Kick-off: flat strain wave gear unit, 50:1

Builders of small robot arms keep asking our dealers for a thinner joint gear. We will offer an open strain wave gear unit with its own output bearing. The builder adds motor, shaft and covers. Plan for 5,000 a year.

Ratings
- Ratio 50:1, 17 N m rated, 69 N m momentary, as in a collision.
- Tilting moment on the output: 93 N m.
- Input up to 6,500 rpm, over two shifts a day.
- The usual motors give 0.6 N m continuously, and that must be enough at rated load.
- Backlash: 20 arc seconds at most.

Room
- No longer than 21 mm and no heavier than 600 g.

The joints it must fit
- Turning side: a 90 mm housing bore, twelve M3 screws passing through on an 84 mm circle, and a short 74 mm spigot at the back.
- Fixed side, at the front: a 69 mm bore, twelve M3 screws on a 61.4 mm circle, and an O-ring of 0.9 mm cord just inside them.
- Input: a hollow motor shaft with a 20 mm seat and four M3 screws on a 26 mm circle. It carries the arm's cables and sets the input's depth within 0.1 mm.

The joint may hang in any position next to electronics, so the output bearing's grease must not escape into the arm. Dealers do repairs, so the output bearing must open again without damage.

We turn, mill, grind, cut gears, heat-treat and assemble in house. Our suppliers cover castings, forgings, sheet metal, plastic and rubber mouldings, sintered parts, plating, shot peening and standard bearing parts.

# The design

**Fitting a gear between two screw circles**

The ratio sets the teeth. An oval that meshes at two places needs a difference of two, so 100 teeth on the elastic gear and 102 on the fixed one give 50:1. The fixed side's M3 screws sit on 61.4 mm, so their inner edges are at 29.2 mm radius. With module 0.5 the fixed teeth end at 26.3 mm, which leaves 2.9 mm of wall. Module 0.6 would put them at 31.6 mm, through the screws. Module 0.4 fits, but it raises the tooth force by a quarter on shallower teeth. I take 0.5, and the cam must then lift the rim by 0.5 mm.

The elastic gear can be a cup or a hat. A cup's floor ends near the axis, where the hollow shaft runs, and its torque would have to be brought back out to the 84 mm circle by another plate. A hat's brim runs straight out to that circle. It also gives the diaphragm 12 mm of radial span, and it needs that. In 21 mm of length the rim is short, so lifting it 0.5 mm at 11.8 mm from the diaphragm tilts the wall by 0.0425, or 2.4°.

For the output bearing, two thin-section ball rows of 6.35 mm would take 12.7 mm. Between flange and oil seal I have 9.4 mm, and using the full 21 mm of length would give only 11.4. One row of crossed rollers takes tilt, thrust and radial load, and its raceway is under 5 mm wide.

A separate toothed ring would need its own wall and screws inside those 2.9 mm. I cut the fixed teeth straight into the bearing's inner ring instead.

**The flexspline**

At 6,500 rpm the rim is bent 13,000 times a minute and passes ten million cycles in 13 hours, so it needs endless fatigue life. Everything that bends is thin: the wall is 0.24 to 0.30 mm and the diaphragm 0.26 mm at the knee, 0.15 mm midway and 0.18 mm at its edge. I estimate about 330 MPa alternating, against a limit near 460, still to be tested. Torque adds little. At 69 N m the weakest circle, 29 mm in radius and 0.15 mm thick, sees 69,000 / (2π × 29² × 0.15) = 87 MPa of shear.

I use 42CrMo4, forged and tempered to 42 HRC before cutting, so that no later heat treatment moves the thin sections. It is turned and ground, and the teeth are hobbed last from the ground bore. The teeth are slim, with roots of R0.3. Their gaps deepen toward the front at the cone's slope, so the flanks lie along the fixed teeth when the rim is sprung.

Play in and around the cam's bearing lets the rim sink 0.01 mm, which would open the flanks by 2 × 0.01 × tan 20° = 0.007 mm. I cut the fixed gaps that much narrower than the teeth. Cams are graded by lift to absorb the remaining spread.

**The wave generator**

The cam is C45, turned, with its oval and 20 mm bore cut in one holding. It springs two round races of 100Cr6. The inner is 1 mm thick and is bent once. The outer is 1.5 mm thick and flexes all its life. The oval tightens its radius from 23.8 to 22.6 mm, which gives 210,000 × 0.75 × (1/22.6 − 1/23.8), or about 350 MPa. It has a barrel-shaped outside so that the coning rim rocks on it.

There are 23 balls of 4.366 mm. On the oval they run about 0.26 mm ahead and behind, so each pocket needs 0.52 mm of play. With 0.8 mm cage fingers, 23 balls leave 0.58 mm and 24 would leave only 0.34. The cage is moulded in PA6-GF30 and snaps over four balls.

**The output bearing**

Forty 4 mm rollers run on a 70 mm circle. Under tilt half of them carry, and the worst sees 93,000 / (10 × 35 × sin 45°) = 376 N. On 2.66 mm of raceway flank that is about 1,600 MPa of contact pressure, where hardened steel bears about 4,000 at rest.

A split outer ring would be easy to fill, but its preload would depend on how the builder tightens his screws. I keep the ring whole and feed the rollers through a 6 mm radial hole. A crossed roller measures 5.3 mm over its chamfered corners. A pinned plug closes the hole, and its end is ground together with the raceway. Moulded acetal spacers keep neighbouring rollers from rubbing.

The outer ring is 100Cr6. The inner is 42CrMo4 at 32 HRC, which a broach can cut, with only its raceway induction hardened. For 5,000 a year I plan on forged blanks, a broach and moulds for cage and spacers, at a cost still to be worked out.

A 69 × 78 × 5 mm lip seal closes the front. One O-ring seals the flange joint and another the plug. The inner side stays open to the greased gear.

Host screws carry the torque. Twelve M3 at 2 kN each, with friction of 0.15, hold 3.6 kN. At 69 N m the outer circle asks for 1.6 kN and the inner for 2.2 kN.

Rollers, balls, seal, O-rings, pin and screws are bought. The unit has no wiring. The arm's cables pass through the hollow shaft, and since that turns at motor speed they need a fixed guard tube.

**Putting it together, and opening it**

1. Nest the rings and feed rollers and spacers in turn. The last spacer is sized to set the slack.
2. Fit the plug with its O-ring, then press its pin in from the back, leaving 1.4 mm standing out.
3. Press in the oil seal.
4. Lay the flange O-ring and fit the flexspline, its pocket over the pin. Two M2.5 screws hold it until the builder's screws do.
5. Fill the races with balls, snap on the cage and press in the cam.
6. The builder slides the wave generator in on his shaft, turning it slowly. He must see that the two zones of mesh lie opposite each other.

For repair, the wave generator and then the flexspline come out, a collet draws the pin, and an M2 thread draws the plug.

**Against the brief**

- Ratio 50:1: met, 100 / 2.
- 17 N m rated, over two shifts: to be tested. The tooth roots are the weak point, and they need a special hob with a full R0.3 tip. Their stress must be worked out before release.
- 69 N m momentary: the screws hold, and 87 MPa of shear is far below this steel's yield in shear of some 650. Whether the thin hat buckles is to be worked out, and whether the teeth skip is to be tested.
- 93 N m tilt: met at rest. The worst roller contact sees about 1,600 MPa of the 4,000 it bears, and the worst host screw 4 × 93,000 / (12 × 61.4) = 505 N against its 2 kN of preload. The rollers' life in motion isn't worked out yet.
- 6,500 rpm: to be tested for heat and grease life. The fatigue life of the wave generator's balls and races has yet to be calculated.
- Motor of 0.6 N m: 17 / 50 / 0.7 = 0.49 N m. The 70% efficiency is assumed and to be tested.
- Backlash of 20 arc seconds: to be tested, and I aim for 15. Where the builder's shaft sets the cam 0.1 mm too far forward, the rim sinks by 0.1 × 0.0425 = 0.004 mm at the teeth. With a lift of 0.5 mm the flanks would then open by 2 × 0.004 × tan 20° = 0.003 mm, about 25 arc seconds at 25 mm radius. So the cams are milled, and picked, to a lift of 0.504 mm. Less the 0.01 mm of play and this 0.004, the rim keeps the 0.49 mm that the fixed gaps are cut for. It costs some friction where the cam sits deep. The price is that flexspline, inner ring and cam stay a matched set, and the builder's 0.1 mm of depth counts.
- Length 21 mm: met, 19.
- Mass 600 g: met, about 520.
- Mounting sizes: met, with a 90 h7 outside, 74 H7 recess, 69 h6 land and 20 H7 bore, and screws on 84, 61.4 and 26 mm. But the land for the builder's 69 mm bore is short, since only 1.25 mm of it stands clear of the outer ring, so I must ask how deep his bore is. The front groove is 0.75 mm deep and squeezes the 0.9 mm cord by 17%.
- Cables: the 20 mm bore takes the shaft, but the builder must still tell us what room his shaft and guard tube leave inside.
- Grease kept out of the arm: missed by the unit alone. Three seals close the outside, but grease can creep from the rollers through the teeth to the open front, and on through the wave generator to the open back, so the builder's parts must close both sides. Any seal that rubs on the motor's shaft draws on its spare 0.6 − 0.49 = 0.11 N m, which is still to be checked.
- Output bearing opens again: to be tested, once the pin's fit is eased. It can be 2.508 − 2.49 = 0.018 mm tight, and a collet has only 1.4 mm of the pin to pull on. The flange keeps the pin in anyway.
- 5,000 a year: the processes suit it; not costed.

The outer ring stays thin round its screw holes: 1.25 mm stands between them and the seal seat, and 0.6 mm between them and the flange's O-ring groove, or 0.45 mm at the mouths of the M2.5 threads. If trial rings crack there in hardening, only the raceway may be hardened.

The model lacks the builder's parts that close both sides.

design.py (build123d, millimetres) builds the pieces and their assembly, and ends with product, the parts list, where each made piece names the folder of its shop programs. Its other words: bodies: what moves as one, the first standing still; joins: how the copies of a body hold; joints: a tree, each at 0 in the pose drawn; flexible: thin and springy; couples: gears, screws, belts and cables; order: each copy with the way it comes from, and how far; show: about six seconds of the product at work; stands: false if it is held, hung or bolted down; mounted: what a wall, door or bench holds; hosted: borne by the machine named in part_of; planet: wheels on a carrier; part_of: the larger machine; yearly: how many are made in a year; spec: the ratings, loads, sizes and flows of such a product; turn: leaves its place by turning; aside: pushed off its place meanwhile; tolerances: datums, sizes and fits that matter, by piece.

FILE: design.py
"""Flat hat-type strain wave gear unit, size 20, 50:1, with its own cross roller bearing.

The oval cam springs two thin races and the flexspline's rim out by WAVE at two opposite places, where the
flexspline's 100 teeth then mesh with the inner ring's 102. Each turn of the cam sets the flexspline, and the
outer ring on its flange, back by two teeth. The three elastic rings are drawn free and round, as they are
made, so the cam's lobes stand CAM_LIFT into the inner race, and the teeth stand tip to tip.

The rings are built about z, with the unit's back face at z = 0 and the cam's long axis along x.
"""
import math

from build123d import *


# The unit
LENGTH = 19
OUTER_D = 90  # pilot, h7
EDGE = 0.3  # edge break and lead-in
BOLTS, BOLT_CIRCLE, BOLT_START = 12, 84, 15
BOLT_HOLE_D, BOLT_MOUTH_D = 3.5, 3.9  # clearance for M3
THREAD_D, THREAD_PITCH = 3, 0.5  # the host's screws are M3
TAP_DRILL_D = THREAD_D - THREAD_PITCH
TAP_MOUTH_D = 3.5
TAP_RUN, DRILL_POINT = 1.5, 140  # drilled on past a blind thread
WAVE_ANGLE = 141
RATED_NM, MOMENTARY_NM, TILT_NM, EFFICIENCY, TOP_RPM = 17, 69, 93, 0.7, 6500

# Gearing
MODULE, FLEX_TEETH, RING_TEETH = 0.5, 100, 102
PRESSURE_ANGLE, SHIFT = 20, 1.3
THINNING, ROOT_R = 0.35, 0.3  # the flexspline's teeth are as slim as their gaps, so that its rim bends over wide, round roots
RATIO = FLEX_TEETH / (RING_TEETH - FLEX_TEETH)
WAVE = MODULE * (RING_TEETH - FLEX_TEETH) / 2  # the nominal lift, and the depth of mesh; the cam's own is CAM_LIFT
FLEX_TIP_D, RING_TIP_D = 51.18, 51.24  # the round flexspline slides in
FLEX_ROOT_D = MODULE * (FLEX_TEETH + 2 * SHIFT - 2.5)  # in the plane of the balls
RING_ROOT_D, RING_TIP_R = 52.6, 0.2  # the rounded tips take up an entering tooth when the gear winds up under load
# The ring's gaps are narrower than the flexspline's teeth by FLANK_GRIP, since the play in and round the wave generator's bearing
# lets the rim sink: both flanks then touch on the long axis, and the gear has no backlash. The cam is chosen from ones graded by
# their lift, which takes up the sizes over pins, so the three members stay a matched set
FLANK_GRIP, BACKLASH_ARCSEC = 0.007, 15
WAVE_FRONT, WAVE_W = 17.8, 5.2  # face and width of the wave generator; the host's shaft sets that face within 0.1
WAVE_Z = WAVE_FRONT - WAVE_W / 2

# Flexspline, round where the cam holds it oval
FLEX_FRONT = 18
FLEX_BORE_D, FLEX_LEAD = 49.06, 0.15
FLEX_WALL = 0.3
TEETH_BACK, TEETH_RAMP = 13, 1.5
FLANGE_D, FLANGE_T = 89.9, 2.4
PILOT_D, PILOT_H, PILOT_R, PILOT_EDGE, PILOT_PLAY = 75.5, 1.1, 0.2, 0.1, 0.01  # centres the flange in the outer ring
RECESS_D, RECESS_R = 74, 0.5  # the host's pilot, H7
# The diaphragm waves by 0.3 as the hat cones; so contoured, knee, middle and edge all bear about 330 MPa
DIAPHRAGM_KNEE, DIAPHRAGM_MID, DIAPHRAGM_EDGE, DIAPHRAGM_BAND = 0.26, 0.15, 0.18, 0.01  # thicknesses, and their tolerance each way
THIN_INNER_D, THIN_OUTER_D = 58, 70  # its even, thinnest stretch
KNEE_WALL, KNEE_H, KNEE_R, KNEE_BACK_R = 0.24, 2, 0.6, 0.7
DIAPHRAGM_FRONT = FLANGE_T + PILOT_H
DIAPHRAGM_BACK = DIAPHRAGM_FRONT - DIAPHRAGM_MID
# Sprung oval, the hat cones about its diaphragm. From TAPER_START forward its gaps sink at the same slope, so that the flanks
# lie along the ring's there; behind it, where the lift is least, the tips fall by TIP_RELIEF to pass the ring's
CONE = WAVE / (WAVE_Z - DIAPHRAGM_FRONT + DIAPHRAGM_MID / 2)
TAPER_START, TIP_RELIEF = 15, 0.15

# Cross roller bearing
ROLLERS, ROLLER_D, ROLLER_L, ROLLER_EDGE = 40, 4, 3.9, 0.2  # graded for a light preload
ROLLER_CIRCLE, ROLLER_Z = 70, 8
VEE = ROLLER_D / math.sqrt(2)  # from a roller's centre to the root of a raceway
RELIEF_W, RELIEF_DEPTH = 0.9, 0.2  # grinding relief at the root
SPACER_D, SPACER_L, DISH_D, DISH_DEPTH = 3.6, 1.45, 2, 0.2  # 1 mm of slack in the whole train, set by sizing the last spacer
SPACER_TILT = math.degrees(math.atan(math.sin(math.pi / ROLLERS)))  # square to both of its crossed rollers
PLUG_D, PLUG_MOUTH_D, PLUG_PLAY, PLUG_SUNK, PLUG_ANGLE = 6, 6.8, 0.01, 0.15, 90
PULLER_D, PULLER_PITCH = 2, 0.4  # a thread in its end, to set and draw it by
PLUG_RING_BORE, PLUG_RING_CORD, PLUG_RING_AT, PLUG_GROOVE_D, PLUG_GROOVE_W = 4.2, 1, 39.4, 4.4, 1.3  # its O-ring, between raceway and pin
# The plug's pin, ISO 8734, stands out of the ring's back, so that a collet can draw it; there it clocks the flange, whose pocket shuts it in
PIN_D, PIN_L, PIN_LEAD, PIN_PROUD, PIN_POCKET_D, PIN_POCKET_DEPTH = 2.5, 12, 0.4, 1.4, 2.7, 1.6
PIN_SPARE = 0.7  # reamed on past its tip, since the standard lets a pin be 0.5 longer
PIN_SEAT_D, PIN_SEAT_DEPTH, PIN_DRILL_D, PIN_RUN = PIN_D - 0.01, PIN_L - PIN_PROUD + PIN_SPARE, 2.3, 0.6  # a press fit

# Outer ring
OUTER_FRONT = 17
OUTER_BORE_D, PILOT_DEPTH = 71, PILOT_H + EDGE
SEAL_D, SEAL_W, SEAL_SUNK, SEAL_LEAD = 78, 5, 0.2, 0.5  # seat H8
SEAL_FLOOR, SEAL_CORNER = OUTER_FRONT - SEAL_SUNK - SEAL_W, 0.4
ORING_BORE, ORING_CORD, ORING_GROOVE_W, ORING_GROOVE_DEPTH = 77, 1, 1.3, 0.78
ORING_CIRCLE = ORING_BORE + ORING_CORD
SCREWS, SCREW_CIRCLE, SCREW_D, SCREW_PITCH, SCREW_L, SCREW_THREAD = 2, 83, 2.5, 0.45, 6, 4.8
SCREW_HOLE_D, SCREW_MOUTH_D, SCREW_HEAD_D = 2.9, 2.8, 2.24 * SCREW_D
SCREW_SINK_D = 6.1  # the largest head of ISO 10642, 5.88, lies 0.1 under the mounting face
SCREW_SUNK = (SCREW_SINK_D - SCREW_HEAD_D) / 2

# Inner ring
INNER_D = 69  # pilot and seal land, h6
INNER_BACK, CLEAR_D = 4.4, 53.4  # back face, and the bore behind the teeth
INNER_CIRCLE, INNER_START = 61.4, 16
INNER_THREAD = 4.5  # depth
STEP_D, STEP_DEPTH = 66.2, 0.15
GROOVE_D, GROOVE_W, GROOVE_DEPTH = 56.8, 1.2, 0.75  # for the host's O-ring of 0.9 cord
MOUTH_D = 52.8

# Wave generator; its races are round where the cam holds them oval
CAM_D, CAM_BORE_D = 36.3, 20  # mean diameter; bore H7. The oval is finish-milled and graded, not ground
CAM_HOLES, CAM_CIRCLE, CAM_START, CAM_MOUTH_D = 4, 26, 50, 3.2
RACE_PRESS, RACE_PLAY, BALL_PLAY, RACE_EDGE = 0.015, 0.01, 0.01, 0.15  # on the cam, in the flexspline, round the graded balls once pressed
CAM_LIFT = WAVE + 0.004  # the rim sinks by that much where the host's shaft sets the cam 0.1 too far forward
RIM_LIFT = CAM_LIFT - (RACE_PLAY + BALL_PLAY) / 2  # what reaches the flexspline of the cam's lift
# Twice an oval enters a round ring, which it must spring by WAVE: the cam's lead-in with the inner race's edge, and the outer
# race's with the flexspline's, each give 0.15 more than that
LEAD_ANGLE, CAM_LEAD, RACE_LEAD = 30, 0.5, 0.5
LEAD_RUN = 1 / math.tan(math.radians(LEAD_ANGLE))  # along the axis, for each mm of radius
CROWN_LAND, CROWN_ANGLE, CROWN_R = 0.4, 5, 12  # the outer race is a barrel, on which the coning rim rocks without levering on its edges
RACE_BORE_D, RACE_D = CAM_D - RACE_PRESS, FLEX_BORE_D - RACE_PLAY
BALLS, BALL_START = 23, 10.5
BALL_D, INNER_RACE_T = 4.366, 0.75  # 11/64 inch; the inner race under its groove, thinner than the outer
BALL_CIRCLE = CAM_D + 2 * INNER_RACE_T + BALL_D
TRACK_D = {-1: BALL_CIRCLE - BALL_D - RACE_PRESS, 1: BALL_CIRCLE + BALL_D + BALL_PLAY}  # of the free inner and outer race
RACE_GROOVE_R, RACE_GROOVE_DEPTH = 0.52 * BALL_D, 0.25
CAGE_BORE_D, CAGE_D, CAGE_FRONT, PAD_T = 39.6, 44.8, 18.5, 1
CAGE_DRAFT, FINGER_END, FINGER_T, FINGER_R = 0.5, 14.2, 0.8, 1  # the thinnest wall that fills; it leaves 0.58 of play, and on the oval each ball runs 0.26 ahead and behind
CAGE_BACK, BARB, BARB_Z, SNAP_POCKETS = 13.2, 0.45, 13.8, range(2, BALLS, 6)  # the barbs lie behind that swing; a barbed finger bends into the plain pocket next to it
NOTCH_W, NOTCH_FLARE, BRIDGE_W = 0.9, 0.3, 0.8
EJECTORS, EJECTOR_D, EJECTOR_DEPTH = 11, 1.4, 0.1  # on every second pad
BALL_PITCH, FIRST_POCKET = 360 / BALLS, 11  # the ball in the pocket after the gate
CAGE_ANGLE = BALL_START + (FIRST_POCKET - 0.5) * BALL_PITCH


def polar(radius, angle):
    return radius * math.cos(math.radians(angle)), radius * math.sin(math.radians(angle))


def oval_arcs(d, lift=WAVE):
    """The four-centre ellipse, lift out along x and lift in along y, that is as long as a circle of diameter d: each arc's centre, radius and middle angle."""
    spread = lift / (math.sqrt(2) - 1)
    return [(polar(side * spread * math.sqrt(2), angle), d / 2 - side * spread, angle) for angle, side in ((0, 1), (90, -1), (180, 1), (270, -1))]


def flank(teeth, inner_d, outer_d, play):
    """Three points, outward, on the involute above the x axis: of a flexspline's tooth on that axis, or of a gap of the ring."""
    alpha, pitch_r = math.radians(PRESSURE_ANGLE), MODULE * teeth / 2
    half = (MODULE * (math.pi / 2 + 2 * SHIFT * math.tan(alpha)) - THINNING + play) / (2 * pitch_r) + math.tan(alpha) - alpha
    rolls = [(r, math.acos(pitch_r * math.cos(alpha) / r)) for r in (inner_d / 2, (inner_d + outer_d) / 4, outer_d / 2)]
    return [Vector(polar(r, math.degrees(half - math.tan(roll) + roll))) for r, roll in rolls]


def tooth_space(side, corner_r):
    """What lies on the x axis between a flank, given outward and below that axis, and its mirror image, with its inner corners rounded."""
    other = [Vector(p.X, -p.Y) for p in side]
    with BuildSketch(mode=Mode.PRIVATE) as space:
        with BuildLine():
            ThreePointArc(*side)
            Line(side[2], other[2])
            ThreePointArc(*other[::-1])
            Line(other[0], side[0])
        make_face()
        fillet(space.vertices().sort_by(Axis.X)[:2], corner_r)
    return space.sketch


def flex_gap():
    """Between two of the flexspline's teeth, in the plane of the balls."""
    return tooth_space([p.rotate(Axis.Z, -180 / FLEX_TEETH) for p in flank(FLEX_TEETH, FLEX_ROOT_D, FLEX_TIP_D + 2 * EDGE, 0)], ROOT_R)


def gap_rise(z):
    """How far the flexspline's gaps stand outside their place in the plane of the balls."""
    return CONE * (WAVE_Z - max(z, TAPER_START))


def ring_tooth():
    return tooth_space([p.rotate(Axis.Z, -180 / RING_TEETH) for p in flank(RING_TEETH, RING_TIP_D, RING_ROOT_D + EDGE, -FLANK_GRIP)], RING_TIP_R)


def ring_bore():
    """The circular spline's toothed opening, with a tooth on the x axis."""
    with BuildSketch(mode=Mode.PRIVATE) as bore:
        Circle(RING_ROOT_D / 2)
        with PolarLocations(0, RING_TEETH):
            add(ring_tooth(), mode=Mode.SUBTRACT)
    return bore.sketch


def raceway(shoulder_d, way):
    """A 90 degree V with its relief, from back to front. way: 1 in the outer ring, -1 in the inner."""
    root = ROLLER_CIRCLE / 2 + way * VEE
    half = [(shoulder_d / 2, abs(root - shoulder_d / 2)), (root - way * RELIEF_W / 2, RELIEF_W / 2), (root + way * RELIEF_DEPTH, RELIEF_W / 2)]
    return [(r, ROLLER_Z - h) for r, h in half] + [(r, ROLLER_Z + h) for r, h in half[::-1]]


def section(*stretches):
    """A half section through the axis, from runs of corners (radius, z) or (radius, z, fillet)."""
    corners = [corner for stretch in stretches for corner in stretch]
    with BuildSketch(Plane.XZ, mode=Mode.PRIVATE) as sketch:
        with BuildLine():
            Polyline(*[corner[:2] for corner in corners], close=True)
        make_face()
        for r, z, size in (corner for corner in corners if len(corner) > 2):
            fillet(sketch.vertices().sort_by_distance((r, z, 0))[0], size)
    return sketch.sketch


def drill_point(d):
    return d / 2 / math.tan(math.radians(DRILL_POINT / 2))


def blind_hole(d, depth, mouth_d, drill_d, run):
    """A countersunk hole from z = 0 down, its drill going on by run."""
    pilot = [(drill_d / 2, -depth), (drill_d / 2, -depth - run)]
    with BuildPart(mode=Mode.PRIVATE) as hole:
        revolve(section([(0, 0), (mouth_d / 2, 0), (d / 2, (d - mouth_d) / 2), (d / 2, -depth), *pilot, (0, -depth - run - drill_point(drill_d))]), Axis.Z)
    return hole.part


def outer_ring_section():
    outside, seal, pilot, bore = OUTER_D / 2, SEAL_D / 2, PILOT_D / 2, OUTER_BORE_D / 2
    return {
        "rim": [(outside - EDGE, FLANGE_T), (outside, FLANGE_T + EDGE), (outside, OUTER_FRONT - EDGE), (outside - EDGE, OUTER_FRONT)],
        "seal seat": [(seal + SEAL_LEAD, OUTER_FRONT), (seal, OUTER_FRONT - 2 * SEAL_LEAD), (seal, SEAL_FLOOR, SEAL_CORNER), (bore, SEAL_FLOOR)],
        "raceway": raceway(OUTER_BORE_D, 1)[::-1],
        "pilot": [(bore, FLANGE_T + PILOT_DEPTH), (pilot, FLANGE_T + PILOT_DEPTH, PILOT_R), (pilot, FLANGE_T + EDGE), (pilot + EDGE, FLANGE_T)],
    }


def make_outer_ring():
    with BuildPart() as ring:
        revolve(section(*outer_ring_section().values()), Axis.Z)
        with Locations((0, 0, OUTER_FRONT)), PolarLocations(BOLT_CIRCLE / 2, BOLTS, BOLT_START):
            CounterSinkHole(BOLT_HOLE_D / 2, BOLT_MOUTH_D / 2, counter_sink_angle=90)
        # O-ring groove and the flange screws' threads
        with BuildSketch(Plane.XY.offset(FLANGE_T)):
            Circle((ORING_CIRCLE + ORING_GROOVE_W) / 2)
            Circle((ORING_CIRCLE - ORING_GROOVE_W) / 2, mode=Mode.SUBTRACT)
        extrude(amount=ORING_GROOVE_DEPTH, mode=Mode.SUBTRACT)
        with Locations(Pos(0, 0, FLANGE_T) * Rot(180, 0, 0)), PolarLocations(SCREW_CIRCLE / 2, SCREWS):
            add(blind_hole(SCREW_D, SCREW_THREAD, SCREW_MOUTH_D, SCREW_D - SCREW_PITCH, TAP_RUN), mode=Mode.SUBTRACT)
        # loading hole for the rollers, with a lead-in for the plug's O-ring, and the hole of the plug's pin
        with Locations(Plane((*polar(OUTER_D / 2, PLUG_ANGLE), ROLLER_Z), z_dir=polar(1, PLUG_ANGLE))):
            CounterSinkHole(PLUG_D / 2, PLUG_MOUTH_D / 2, depth=OUTER_D / 4, counter_sink_angle=90)
        with Locations(Pos(*polar(BOLT_CIRCLE / 2, PLUG_ANGLE), FLANGE_T) * Rot(180, 0, 0)):
            add(blind_hole(PIN_SEAT_D, PIN_SEAT_DEPTH, PIN_D + 2 * EDGE, PIN_DRILL_D, PIN_RUN), mode=Mode.SUBTRACT)
    return ring.part


def inner_ring_section():
    outside, tip, clear, low = INNER_D / 2, RING_TIP_D / 2, CLEAR_D / 2, LENGTH - STEP_DEPTH
    return {
        "back edge": [(outside - EDGE, INNER_BACK), (outside, INNER_BACK + EDGE)],
        "raceway": raceway(INNER_D, -1),
        "front edge": [(outside, low - 2 * EDGE), (outside - EDGE, low), (STEP_D / 2 + STEP_DEPTH, low), (STEP_D / 2, LENGTH)],
        "mouth": [(MOUTH_D / 2, LENGTH), (tip, LENGTH - MOUTH_D / 2 + tip)],
        "clearance": [(tip, TEETH_BACK), (clear, TEETH_BACK - TEETH_RAMP), (clear, INNER_BACK + EDGE), (clear + EDGE, INNER_BACK)],
    }


def make_inner_ring():
    """The bearing's inner ring, with the circular spline's teeth in its bore."""
    with BuildPart() as ring:
        revolve(section(*inner_ring_section().values()), Axis.Z)
        with BuildSketch(Plane.XY.offset(LENGTH)):
            Circle(GROOVE_D / 2)
            Circle(GROOVE_D / 2 - GROOVE_W, mode=Mode.SUBTRACT)
        extrude(amount=-GROOVE_DEPTH, mode=Mode.SUBTRACT)
        with Locations((0, 0, LENGTH)), PolarLocations(INNER_CIRCLE / 2, BOLTS, INNER_START):
            add(blind_hole(THREAD_D, INNER_THREAD, TAP_MOUTH_D, TAP_DRILL_D, TAP_RUN), mode=Mode.SUBTRACT)
        extrude(ring_bore(), amount=LENGTH, dir=(0, 0, 1), mode=Mode.SUBTRACT)
    return ring.part


def flexspline_section():
    bore, tip, flange, pilot, recess = FLEX_BORE_D / 2, FLEX_TIP_D / 2, FLANGE_D / 2, (PILOT_D - PILOT_PLAY) / 2, RECESS_D / 2
    neck = bore + KNEE_WALL
    return {
        "bore": [(bore + FLEX_LEAD, FLEX_FRONT), (bore, FLEX_FRONT - FLEX_LEAD * LEAD_RUN), (bore, DIAPHRAGM_BACK, KNEE_BACK_R), (THIN_OUTER_D / 2, DIAPHRAGM_BACK),
                 (recess, DIAPHRAGM_FRONT - DIAPHRAGM_EDGE, RECESS_R), (recess, EDGE), (recess + EDGE, 0)],
        "flange": [(flange - EDGE, 0), (flange, EDGE), (flange, FLANGE_T - EDGE), (flange - EDGE, FLANGE_T)],
        "brim": [(pilot, FLANGE_T, PILOT_R), (pilot, DIAPHRAGM_FRONT - PILOT_EDGE), (pilot - PILOT_EDGE, DIAPHRAGM_FRONT), (THIN_INNER_D / 2, DIAPHRAGM_FRONT),
                 (neck, DIAPHRAGM_BACK + DIAPHRAGM_KNEE, KNEE_R), (neck, DIAPHRAGM_FRONT + KNEE_H)],
        "rim": [(bore + FLEX_WALL, TEETH_BACK - TEETH_RAMP), (tip - TIP_RELIEF, TEETH_BACK), (tip, TAPER_START), (tip, FLEX_FRONT - EDGE), (tip - EDGE, FLEX_FRONT)],
    }


def make_flexspline():
    """A short hat: toothed rim, thin wall, knee, a diaphragm that is thinnest midway, and the flange."""
    with BuildPart(mode=Mode.PRIVATE) as gap:
        start = Pos(gap_rise(TAPER_START), 0, TAPER_START) * flex_gap()
        extrude(start, amount=TAPER_START - TEETH_BACK + TEETH_RAMP, dir=(0, 0, -1))
        extrude(start, amount=LENGTH - TAPER_START, dir=Vector(-CONE, 0, 1).normalized())
    with BuildPart() as flexspline:
        revolve(section(*flexspline_section().values()), Axis.Z)
        with PolarLocations(BOLT_CIRCLE / 2, BOLTS, BOLT_START):
            Hole(BOLT_HOLE_D / 2)
        with Locations(Rot(180, 0, 0)), PolarLocations(SCREW_CIRCLE / 2, SCREWS):
            CounterSinkHole(SCREW_HOLE_D / 2, SCREW_SINK_D / 2, counter_sink_angle=90)
        with Locations((*polar(BOLT_CIRCLE / 2, PLUG_ANGLE), FLANGE_T)):
            Hole(PIN_POCKET_D / 2, PIN_POCKET_DEPTH)
        with PolarLocations(0, FLEX_TEETH):
            add(gap.part, mode=Mode.SUBTRACT)
    return flexspline.part


def make_cam():
    with BuildPart() as cam:
        with BuildSketch(Plane.XY.offset(WAVE_FRONT)):
            with BuildLine():
                for centre, radius, angle in oval_arcs(CAM_D, CAM_LIFT):
                    CenterArc(centre, radius, angle - 45, 90)
            make_face()
            Circle(CAM_BORE_D / 2, mode=Mode.SUBTRACT)
        extrude(amount=-WAVE_W)
        back = cam.faces().sort_by(Axis.Z)[0]
        chamfer(back.outer_wire().edges(), CAM_LEAD, CAM_LEAD * LEAD_RUN, reference=back)
        chamfer(cam.faces().sort_by(Axis.Z)[-1].edges() + cam.faces().sort_by(Axis.Z)[0].inner_wires().edges(), EDGE)
        with Locations((0, 0, WAVE_FRONT)), PolarLocations(CAM_CIRCLE / 2, CAM_HOLES, CAM_START):
            CounterSinkHole(THREAD_D / 2, CAM_MOUTH_D / 2, counter_sink_angle=90)
    return cam.part


def race_seat(way):
    """The side of a race that faces away from the balls, from front to back. way: 1 for the outer race, -1 for the inner."""
    end = WAVE_W / 2
    if way > 0:
        slope = math.tan(math.radians(CROWN_ANGLE))
        crest = CROWN_LAND / 2 + CROWN_R * math.tan(math.radians(CROWN_ANGLE / 2))
        fall = slope * (end - RACE_LEAD * LEAD_RUN - crest) / (1 - slope * LEAD_RUN)  # where the crown meets the lead-in
        half = [(RACE_D / 2 - RACE_LEAD, end), (RACE_D / 2 - fall, crest + fall / slope), (RACE_D / 2, crest, CROWN_R)]
    else:
        half = [(RACE_BORE_D / 2 + RACE_EDGE, end), (RACE_BORE_D / 2, end - RACE_EDGE * LEAD_RUN)]
    return [(r, WAVE_Z + side * z, *size) for side in (1, -1) for r, z, *size in half[::side]]


def flexible_race(way):
    floor, end = TRACK_D[way] / 2, WAVE_W / 2
    shoulder = floor - way * RACE_GROOVE_DEPTH
    half = [(shoulder + way * RACE_EDGE, end), (shoulder, end - RACE_EDGE)]
    with BuildPart() as race:
        revolve(section(race_seat(way), [(r, WAVE_Z - side * z) for side in (1, -1) for r, z in half[::side]]), Axis.Z)
        with Locations((0, 0, WAVE_Z)):
            Torus(floor - way * RACE_GROOVE_R, RACE_GROOVE_R, mode=Mode.SUBTRACT)
    return race.part


def make_inner_race():
    return flexible_race(-1)


def make_outer_race():
    return flexible_race(1)


def cage_finger(barb=0):
    """On the x axis, between two balls. barb: 1 or -1, the side that has one."""
    lean = math.tan(math.radians(CAGE_DRAFT))
    end, pad = CAGE_BACK if barb else FINGER_END, FINGER_T / 2 + FINGER_R + 0.1
    root, tip = (FINGER_T / 2 + (z - WAVE_Z) * lean for z in (CAGE_FRONT - PAD_T, end))
    plain = [(tip, end), (root, CAGE_FRONT - PAD_T), (pad, CAGE_FRONT - PAD_T), (pad, CAGE_FRONT)]
    catch = [(FINGER_T / 2 + BARB, BARB_Z - 0.15), (FINGER_T / 2 + BARB, BARB_Z), (FINGER_T / 2, BARB_Z + BARB * LEAD_RUN)]
    sides = [[(side * y, z) for y, z in plain[:1] + catch * (side == barb) + plain[1:]] for side in (1, -1)]
    with BuildPart(mode=Mode.PRIVATE) as finger:
        with BuildSketch(Plane.YZ.offset(CAGE_BORE_D / 2 - 1)) as profile:
            Polygon(*sides[0], *sides[1][::-1], align=None)
            fillet(profile.vertices().sort_by_distance((0, CAGE_FRONT - PAD_T, 0))[:2], FINGER_R)
        extrude(amount=(CAGE_D - CAGE_BORE_D) / 2 + 2)
    return finger.part


def make_ball_cage():
    """A crown cage, which stays round: its pads face the front, its fingers part the balls, and four of its pockets snap over theirs."""
    inside, outside = CAGE_BORE_D / 2, CAGE_D / 2
    lean = (CAGE_FRONT - CAGE_BACK) * math.tan(math.radians(CAGE_DRAFT))
    with BuildPart() as cage:
        with BuildSketch(Plane.XY.offset(CAGE_FRONT)):
            Circle(CAGE_D)
        extrude(amount=-PAD_T)
        for k in range(BALLS):
            with Locations(Rot(0, 0, k * BALL_PITCH)):
                add(cage_finger((k in SNAP_POCKETS) - (k - 1 in SNAP_POCKETS)))
        revolve(section([(inside, CAGE_FRONT), (inside + lean, CAGE_BACK), (outside - lean, CAGE_BACK), (outside, CAGE_FRONT)]), Axis.Z, mode=Mode.INTERSECT)
        # notches leave a bridge between two pads
        with BuildSketch(Plane.XY.offset(CAGE_FRONT)):
            for edge in (inside, outside):
                with PolarLocations(edge, BALLS, BALL_PITCH / 2):
                    SlotOverall(outside - inside - BRIDGE_W, NOTCH_W)
                    Rectangle(*[(NOTCH_W + 2 * NOTCH_FLARE) / math.sqrt(2)] * 2, rotation=45)
        extrude(amount=WAVE_Z - CAGE_FRONT, mode=Mode.SUBTRACT)
        with Locations((0, 0, CAGE_FRONT)), PolarLocations(BALL_CIRCLE / 2, EJECTORS, 0, 2 * EJECTORS * BALL_PITCH):
            Hole(EJECTOR_D / 2, EJECTOR_DEPTH)
    return cage.part


def make_roller_spacer():
    """A disc with a grease pocket in each face"""
    face, dish = SPACER_L / 2, SPACER_L / 2 - DISH_DEPTH
    half = [(0, dish), (DISH_D / 2 - DISH_DEPTH, dish), (DISH_D / 2, face), (SPACER_D / 2, face)]
    with BuildPart() as spacer:
        revolve(section(half, [(r, -z) for r, z in half[::-1]]), Axis.Z)
    return spacer.part


def make_loading_plug():
    """Along x, as it lies in the ring. It is pinned in before the raceway is ground, which so runs on across its inner end without a step"""
    with BuildPart() as plug:
        with BuildSketch(Plane((OUTER_D / 2 - PLUG_SUNK, 0, ROLLER_Z), z_dir=(-1, 0, 0))):
            Circle((PLUG_D - PLUG_PLAY) / 2)
        extrude(amount=(OUTER_D - INNER_D) / 2)
        chamfer(plug.edges().sort_by(Axis.X)[-1], EDGE)
        track = [(OUTER_BORE_D / 2, 0), *raceway(OUTER_BORE_D, 1), (OUTER_BORE_D / 2, LENGTH)]
        revolve(section([(0, 0)], track, [(0, LENGTH)]), Axis.Z, mode=Mode.SUBTRACT)
        with BuildSketch(Plane((PLUG_RING_AT, 0, ROLLER_Z), z_dir=(1, 0, 0))):
            Circle(PLUG_D)
            Circle(PLUG_GROOVE_D / 2, mode=Mode.SUBTRACT)
        extrude(amount=PLUG_GROOVE_W / 2, both=True, mode=Mode.SUBTRACT)
        with Locations((BOLT_CIRCLE / 2, 0, ROLLER_Z)):
            Hole(PIN_D / 2)
        with BuildSketch(Plane((BOLT_CIRCLE / 2, 0, ROLLER_Z), z_dir=(1, 0, 0))):
            Circle(PULLER_D / 2)
        extrude(amount=(OUTER_D - BOLT_CIRCLE) / 2, mode=Mode.SUBTRACT)
    return plug.part


def make_cross_roller():
    with BuildPart() as roller:
        Cylinder(ROLLER_D / 2, ROLLER_L)
        chamfer(roller.edges().filter_by(GeomType.CIRCLE), ROLLER_EDGE)
    return roller.part


def make_ball():
    with BuildPart() as ball:
        Sphere(BALL_D / 2)
    return ball.part


def make_oil_seal():
    """Rubber on a steel case, closed at z = SEAL_W; its tight outside, sprung lip and dust lip are drawn as they sit."""
    shaft, seat = INNER_D / 2, SEAL_D / 2
    case = [(shaft + 1.6, SEAL_W), (seat - 0.3, SEAL_W), (seat, SEAL_W - 0.3), (seat, 0.6), (seat - 0.4, 0), (seat - 1.1, 0), (seat - 1.1, 3.7), (shaft + 1.9, 3.7)]
    spring = [(shaft + 1.4, 2.6), (shaft + 1.4, 2.1), (shaft + 2.2, 1.9, 0.4), (shaft + 2.2, 1, 0.4), (shaft + 1.4, 0.6)]
    lips = [(shaft + 0.7, 0.6), (shaft, 1.4), (shaft + 0.6, 2.8), (shaft + 0.7, 3.3), (shaft, 3.9), (shaft, 4.1), (shaft + 1.2, 4.1)]
    with BuildPart() as seal:
        revolve(section(case, spring, lips), Axis.Z)
    return seal.part


def make_o_ring():
    with BuildPart() as ring:
        Torus(ORING_CIRCLE / 2, ORING_CORD / 2)
    return ring.part


def make_plug_o_ring():
    with BuildPart() as ring:
        Torus((PLUG_RING_BORE + PLUG_RING_CORD) / 2, PLUG_RING_CORD / 2)
    return ring.part


def make_plug_pin():
    with BuildPart() as pin:
        revolve(section([(0, 0), (PIN_D / 2 - 0.1, 0), (PIN_D / 2, PIN_LEAD), (PIN_D / 2, PIN_L, 0.16), (0, PIN_L)]), Axis.Z)
    return pin.part


def make_flange_screw():
    """ISO 10642, with the top of its head on z = 0."""
    shank, point = SCREW_D / 2, SCREW_D / 10
    with BuildPart() as screw:
        revolve(section([(0, 0), (SCREW_HEAD_D / 2, 0), (shank, shank - SCREW_HEAD_D / 2), (shank, point - SCREW_L), (shank - point, -SCREW_L), (0, -SCREW_L)]), Axis.Z)
        with BuildSketch():
            RegularPolygon(0.75, 6, major_radius=False)
        extrude(amount=-1.1, mode=Mode.SUBTRACT)
    return screw.part


FRONT, BACK = [0, -1, 0], [0, 1, 0]
UNIT = Pos(0, LENGTH, OUTER_D / 2) * Rot(90, 0, 0) * Rot(0, 0, WAVE_ANGLE)
AT_PLUG = UNIT * Rot(0, 0, PLUG_ANGLE)
BALL_ANGLES = [BALL_START + k * BALL_PITCH for k in range(BALLS)]


def ball_place(k):
    return UNIT * Pos(*polar(BALL_CIRCLE / 2, BALL_ANGLES[k]), WAVE_Z)


def on_track(k):
    """On the rollers' pitch circle, k pitches on from the loading hole."""
    return AT_PLUG * Rot(0, 0, 360 * k / ROLLERS) * Pos(ROLLER_CIRCLE / 2, 0, ROLLER_Z)


def roller_place(k):
    return on_track(k) * Rot(0, 45 * (-1) ** k, 0)


if __name__ == "__main__":
    roller, spacer, ball, screw = make_cross_roller(), make_roller_spacer(), make_ball(), make_flange_screw()
    assembly = Compound(children=[
        UNIT * make_inner_ring(),  # Inner ring-1
        UNIT * make_outer_ring(),  # Outer ring-1
        UNIT * make_flexspline(),  # Flexspline-1
        *[roller_place(k) * roller for k in range(ROLLERS)],  # Cross roller
        *[on_track(k + 0.5) * Rot(90 + SPACER_TILT * (-1) ** k, 0, 0) * spacer for k in range(ROLLERS)],  # Roller spacer
        AT_PLUG * make_loading_plug(),  # Loading plug-1
        AT_PLUG * Pos(PLUG_RING_AT, 0, ROLLER_Z) * Rot(0, 90, 0) * make_plug_o_ring(),  # Plug O-ring-1
        AT_PLUG * Pos(BOLT_CIRCLE / 2, 0, FLANGE_T - PIN_PROUD + PIN_L) * Rot(180, 0, 0) * make_plug_pin(),  # Plug pin-1
        UNIT * Pos(0, 0, SEAL_FLOOR) * make_oil_seal(),  # Oil seal-1
        UNIT * Pos(0, 0, FLANGE_T + ORING_GROOVE_DEPTH / 2) * make_o_ring(),  # O-ring-1
        *[UNIT * Pos(*polar(SCREW_CIRCLE / 2, 360 * k / SCREWS), SCREW_SUNK) * Rot(180, 0, 0) * screw for k in range(SCREWS)],  # Flange screw
        UNIT * make_cam(),  # Wave generator cam-1
        UNIT * make_inner_race(),  # Inner race-1
        UNIT * make_outer_race(),  # Outer race-1
        *[ball_place(k) * ball for k in range(BALLS)],  # Ball
        UNIT * Rot(0, 0, CAGE_ANGLE) * make_ball_cage(),  # Ball cage-1
    ])


def on_axis(z):
    return list((UNIT * Pos(0, 0, z)).position)


def outward(angle, far=1):
    x, z = polar(far, WAVE_ANGLE + angle)
    return [x, 0, z]


balls = [f"Ball-{k + 1}" for k in range(BALLS)]
train = [f"{name}-{k + 1}" for k in range(ROLLERS) for name in ("Cross roller", "Roller spacer")]
screws = [f"Flange screw-{k + 1}" for k in range(SCREWS)]
BALL_LIFT = RACE_GROOVE_DEPTH + 0.05
CLOSE = [-0.004, 0.004]  # the band of the ground seats

# Rolling without slip: the turns of each train, and of one ball and one roller in it, for a turn of its driver
CAGE_TURNS = (BALL_CIRCLE - BALL_D - (BALL_CIRCLE + BALL_D) / RATIO) / (2 * BALL_CIRCLE)
BALL_TURNS = (CAGE_TURNS - 1) * (BALL_CIRCLE - BALL_D) / BALL_D
TRAIN_TURNS = (ROLLER_CIRCLE + VEE) / (2 * ROLLER_CIRCLE)
ROLLER_TURNS = TRAIN_TURNS * (ROLLER_CIRCLE - VEE) / ROLLER_D

product = {
    "name": "Strain wave gear unit, size 20, 50:1",
    "yearly": 5000,
    "pieces": {
        "Inner ring": {"folder": "inner_ring", "material": "alloy steel 42CrMo4", "finish": "bright ground steel"},
        "Outer ring": {"folder": "outer_ring", "material": "bearing steel 100Cr6", "finish": "bright ground steel"},
        "Flexspline": {"folder": "flexspline", "material": "alloy steel 42CrMo4", "finish": "bright ground steel"},
        "Wave generator cam": {"folder": "wave_cam", "material": "steel C45", "finish": "bright steel"},
        "Inner race": {"folder": "inner_race", "material": "bearing steel 100Cr6", "finish": "bright ground steel", "flexible": True},
        "Outer race": {"folder": "outer_race", "material": "bearing steel 100Cr6", "finish": "bright ground steel"},
        "Ball cage": {"folder": "ball_cage", "material": "PA6-GF30", "finish": "#4a4848 plastic", "flexible": True},
        "Roller spacer": {"folder": "roller_spacer", "material": "acetal (POM)", "finish": "white plastic"},
        "Loading plug": {"folder": "loading_plug", "material": "bearing steel 100Cr6", "finish": "bright ground steel"},
        "Cross roller": {"bought": f"cylindrical roller {ROLLER_D} x {ROLLER_L}, G2, 100Cr6", "material": "hardened steel, 62 HRC", "finish": "ground steel", "grams": 0.38},
        "Ball": {"bought": f"BALL {BALL_D}"},
        "Oil seal": {"bought": f"rotary shaft seal {INNER_D} x {SEAL_D} x {SEAL_W}, type AS, nbr", "material": "rubber", "finish": "black rubber", "grams": 9},
        "O-ring": {"bought": f"ORING {ORING_BORE}x{ORING_CORD}"},
        "Plug O-ring": {"bought": f"ORING {PLUG_RING_BORE}x{PLUG_RING_CORD}"},
        "Plug pin": {"bought": f"hardened dowel pin {PIN_D} m6 x {PIN_L}, steel, ISO 8734", "material": "hardened steel, 60 HRC", "finish": "ground steel", "grams": 0.46},
        "Flange screw": {"bought": f"ISO10642 M{SCREW_D}x{SCREW_L}", "finish": "blackened steel"},
    },
    "bodies": {
        "circular spline": ["Inner ring-1"],
        "output": ["Outer ring-1", "Flexspline-1", "Outer race-1", "Loading plug-1", "Plug O-ring-1", "Plug pin-1", "Oil seal-1", "O-ring-1", *screws],
        "wave generator": ["Wave generator cam-1", "Inner race-1"],
        "ball train": ["Ball cage-1", *balls[1:]],
        "roller train": [name for name in train if name != "Cross roller-3"],
        "ball": ["Ball-1"],
        "roller": ["Cross roller-3"],
    },
    # the cam springs the inner race oval once, when it is pressed in, and the race then grips it all round
    "joins": [["Oil seal-1", "Outer ring-1", "press"], ["Plug pin-1", "Outer ring-1", "press"],
              ["Inner race-1", "Wave generator cam-1", "press"],
              *[["Ball cage-1", balls[(FIRST_POCKET + k) % BALLS], "snap"] for k in SNAP_POCKETS]],
    # No drives: the unit is sold without a motor. The host's shaft carries the cam.
    "joints": [
        {"name": "input", "type": "hinge", "on": "circular spline", "moves": "wave generator", "at": on_axis(WAVE_Z), "axis": FRONT, "hosted": True},
        {"name": "output", "type": "hinge", "on": "circular spline", "moves": "output", "at": on_axis(ROLLER_Z), "axis": FRONT},
        {"name": "ball train", "type": "hinge", "on": "circular spline", "moves": "ball train", "at": on_axis(WAVE_Z), "axis": FRONT},
        {"name": "roller train", "type": "hinge", "on": "circular spline", "moves": "roller train", "at": on_axis(ROLLER_Z), "axis": FRONT},
        {"name": "ball", "type": "hinge", "on": "ball train", "moves": "ball", "at": list(ball_place(0).position), "axis": FRONT},
        {"name": "roller", "type": "hinge", "on": "roller train", "moves": "roller", "at": list(roller_place(2).position), "axis": list(roller_place(2).z_axis.direction)},
    ],
    "couples": [
        # the toothed pair is Flexspline-1 in the fixed Inner ring-1; the cam drives it through balls and races, by bending the one into the other
        {"follows": "output", "drive": "input", "ratio": -1 / RATIO, "between": ["Flexspline-1", "Wave generator cam-1"]},
        {"follows": "ball train", "drive": "input", "ratio": CAGE_TURNS, "between": ["Ball-1", "Outer race-1"], "friction": True, "planet": True},
        {"follows": "ball", "drive": "input", "ratio": BALL_TURNS, "between": ["Ball-1", "Inner race-1"], "friction": True, "planet": True},
        {"follows": "roller train", "drive": "output", "ratio": TRAIN_TURNS, "between": ["Cross roller-3", "Outer ring-1"], "friction": True, "planet": True},
        {"follows": "roller", "drive": "output", "ratio": ROLLER_TURNS, "between": ["Cross roller-3", "Inner ring-1"], "friction": True, "planet": True},
    ],
    "order": [
        {"put": ["Outer ring-1"]},
        {"put": ["Inner ring-1"], "from": FRONT, "travel": 20},
        *[{"put": [train[k]], "turn": {"at": on_axis(ROLLER_Z), "axis": FRONT, "angle": -180 * k / ROLLERS}, "from": outward(PLUG_ANGLE), "travel": 15} for k in reversed(range(len(train)))],
        {"group": "plug", "steps": [{"put": ["Loading plug-1"]}, {"put": ["Plug O-ring-1"], "from": outward(PLUG_ANGLE, -1), "travel": 6}]},
        {"put": ["@plug"], "from": outward(PLUG_ANGLE), "travel": 15},
        # pressed in with a recessed punch that stops on the ring's back, which sets PIN_PROUD within 0.1
        {"put": ["Plug pin-1"], "from": BACK, "travel": 15},
        {"put": ["Oil seal-1"], "from": FRONT, "travel": 10},
        {"put": ["O-ring-1"], "from": BACK, "travel": 5},
        {"put": ["Flexspline-1"], "from": BACK, "travel": 20},
        {"put": screws, "from": BACK, "travel": 10},
        {"group": "wave generator", "steps": [
            {"put": ["Outer race-1"]},
            {"put": ["Inner race-1"], "from": FRONT, "travel": 8},
            *[{"put": [name], "path": [outward(angle, -BALL_LIFT), [0, -8, 0]], "aside": {"Inner race-1": outward(angle, -2 * BALL_LIFT)}} for name, angle in zip(balls, BALL_ANGLES)],
            {"put": ["Ball cage-1"], "from": FRONT, "travel": 8},
            # pressed in, lead-in first, until it meets the flat anvil that the inner race lies on
            {"put": ["Wave generator cam-1"], "from": FRONT, "travel": 8}]},
        # the robot's builder slides it in on the motor's shaft, turning it slowly, once both rings are bolted on
        {"put": ["@wave generator"], "from": FRONT, "travel": 10},
    ],
    "show": [{"move": {"input": 360}, "seconds": 2, "steady": True}, {"move": {"input": 180 * RATIO}, "seconds": 5, "steady": True}],
    "stands": False,
    "mounted": ["Inner ring-1"],
    "part_of": "robot joint",
    # The teeth of both gears: size over pins within 0.01, run-out 0.005, the ring's to its raceway and the flexspline's to its bore.
    # Both raceways: round and true to their pilots within 0.004. Cams and inner races are sorted, and paired to RACE_PRESS within 0.005.
    "tolerances": {
        "Outer ring": {"general": "ISO 2768-fH", "datums": [[OUTER_D / 2 - 1, 0, FLANGE_T], [OUTER_D / 2, 0, ROLLER_Z]], "features": [
            {"at": [OUTER_D / 2, 0, ROLLER_Z], "size": "h7", "ra": 0.8}, {"at": [SEAL_D / 2, 0, SEAL_FLOOR + 2], "size": "H8", "ra": 1.6},
            {"at": [PILOT_D / 2, 0, FLANGE_T + PILOT_DEPTH / 2], "size": CLOSE, "position": 0.008}, {"at": [OUTER_D / 2 - 1, 0, OUTER_FRONT], "place": 0.01},
            {"at": [*polar(BOLT_CIRCLE / 2, PLUG_ANGLE), ROLLER_Z], "d": PLUG_D, "size": "H7", "position": 0.05},
            {"at": [*polar(BOLT_CIRCLE / 2, PLUG_ANGLE), FLANGE_T + 1], "d": PIN_SEAT_D, "size": "H7", "position": 0.05}]},
        "Loading plug": {"general": "ISO 2768-fH", "features": [
            {"at": [BOLT_CIRCLE / 2, (PLUG_D - PLUG_PLAY) / 2, ROLLER_Z], "size": CLOSE, "ra": 0.4}, {"at": [BOLT_CIRCLE / 2, 0, ROLLER_Z + PIN_D], "d": PIN_D, "size": "H9"}]},
        "Inner ring": {"general": "ISO 2768-fH", "datums": [[INNER_CIRCLE / 2, 0, LENGTH], [INNER_D / 2, 0, SEAL_FLOOR + 2]], "features": [
            {"at": [INNER_D / 2, 0, SEAL_FLOOR + 2], "size": "h6", "ra": 0.4},
            {"at": [RING_TIP_D / 2, 0, WAVE_Z], "size": "H7", "position": 0.02}]},
        "Flexspline": {"general": "ISO 2768-fH", "datums": [[BOLT_CIRCLE / 2 * math.sqrt(0.75), BOLT_CIRCLE / 4, FLANGE_T], [FLEX_BORE_D / 2, 0, WAVE_Z]], "features": [
            {"at": [FLEX_BORE_D / 2, 0, WAVE_Z], "size": CLOSE, "ra": 0.4}, {"at": [RECESS_D / 2, 0, FLANGE_T / 2], "size": "H7", "position": 0.02},
            {"at": [(PILOT_D - PILOT_PLAY) / 2, 0, FLANGE_T + PILOT_H / 2], "size": CLOSE, "position": 0.008},
            {"at": [*polar(FLEX_TIP_D / 2, 180 / FLEX_TEETH), WAVE_Z + 1], "size": "h6", "position": 0.01},
            {"at": [FLEX_BORE_D / 2 + KNEE_WALL, 0, DIAPHRAGM_FRONT + KNEE_H / 2], "size": [-2 * DIAPHRAGM_BAND, 2 * DIAPHRAGM_BAND], "ra": 0.4},
            *[{"at": [(THIN_INNER_D + THIN_OUTER_D) / 4, 0, z], "place": DIAPHRAGM_BAND, "ra": 0.4} for z in (DIAPHRAGM_BACK, DIAPHRAGM_FRONT)]]},
        "Outer race": {"features": [{"at": [RACE_D / 2, 0, WAVE_Z], "size": CLOSE, "ra": 0.2}]},
        "Inner race": {"features": [{"at": [RACE_BORE_D / 2, 0, WAVE_Z], "size": CLOSE, "ra": 0.4}]},
        "Wave generator cam": {"general": "ISO 2768-fH", "features": [
            {"at": [CAM_BORE_D / 2, 0, WAVE_Z], "size": "H7", "ra": 0.8}, {"at": [CAM_D / 2 + CAM_LIFT, 0, WAVE_Z], "size": [-0.012, 0.012], "ra": 0.8}]},
        "together": [["Outer ring", "Loading plug"]],
    },
    "spec": {
        "size": [OUTER_D, LENGTH, OUTER_D], "grams": 520, "rpm": TOP_RPM,
        "mates": [["Outer ring-1", f"PCD {BOLT_CIRCLE}"], ["Inner ring-1", f"PCD {INNER_CIRCLE}"], ["Wave generator cam-1", f"PCD {CAM_CIRCLE}"]],
        # the motor is the host's; rated is what it must give at the cam
        "work": [{"drive": "input", "by": "motor", "out": "output", "travel": 360 / RATIO, "newtons": 1000 * RATED_NM, "rated": 1000 * RATED_NM / RATIO / EFFICIENCY}],
        "loads": [{"joint": "output", "newton_metres": MOMENTARY_NM},
                  {"on": "Outer ring-1", "newtons": 1000 * TILT_NM / (BOLT_CIRCLE / 2), "way": BACK, "at": list((UNIT * Pos(*polar(BOLT_CIRCLE / 2, 30), OUTER_FRONT)).position)}],
    },
}
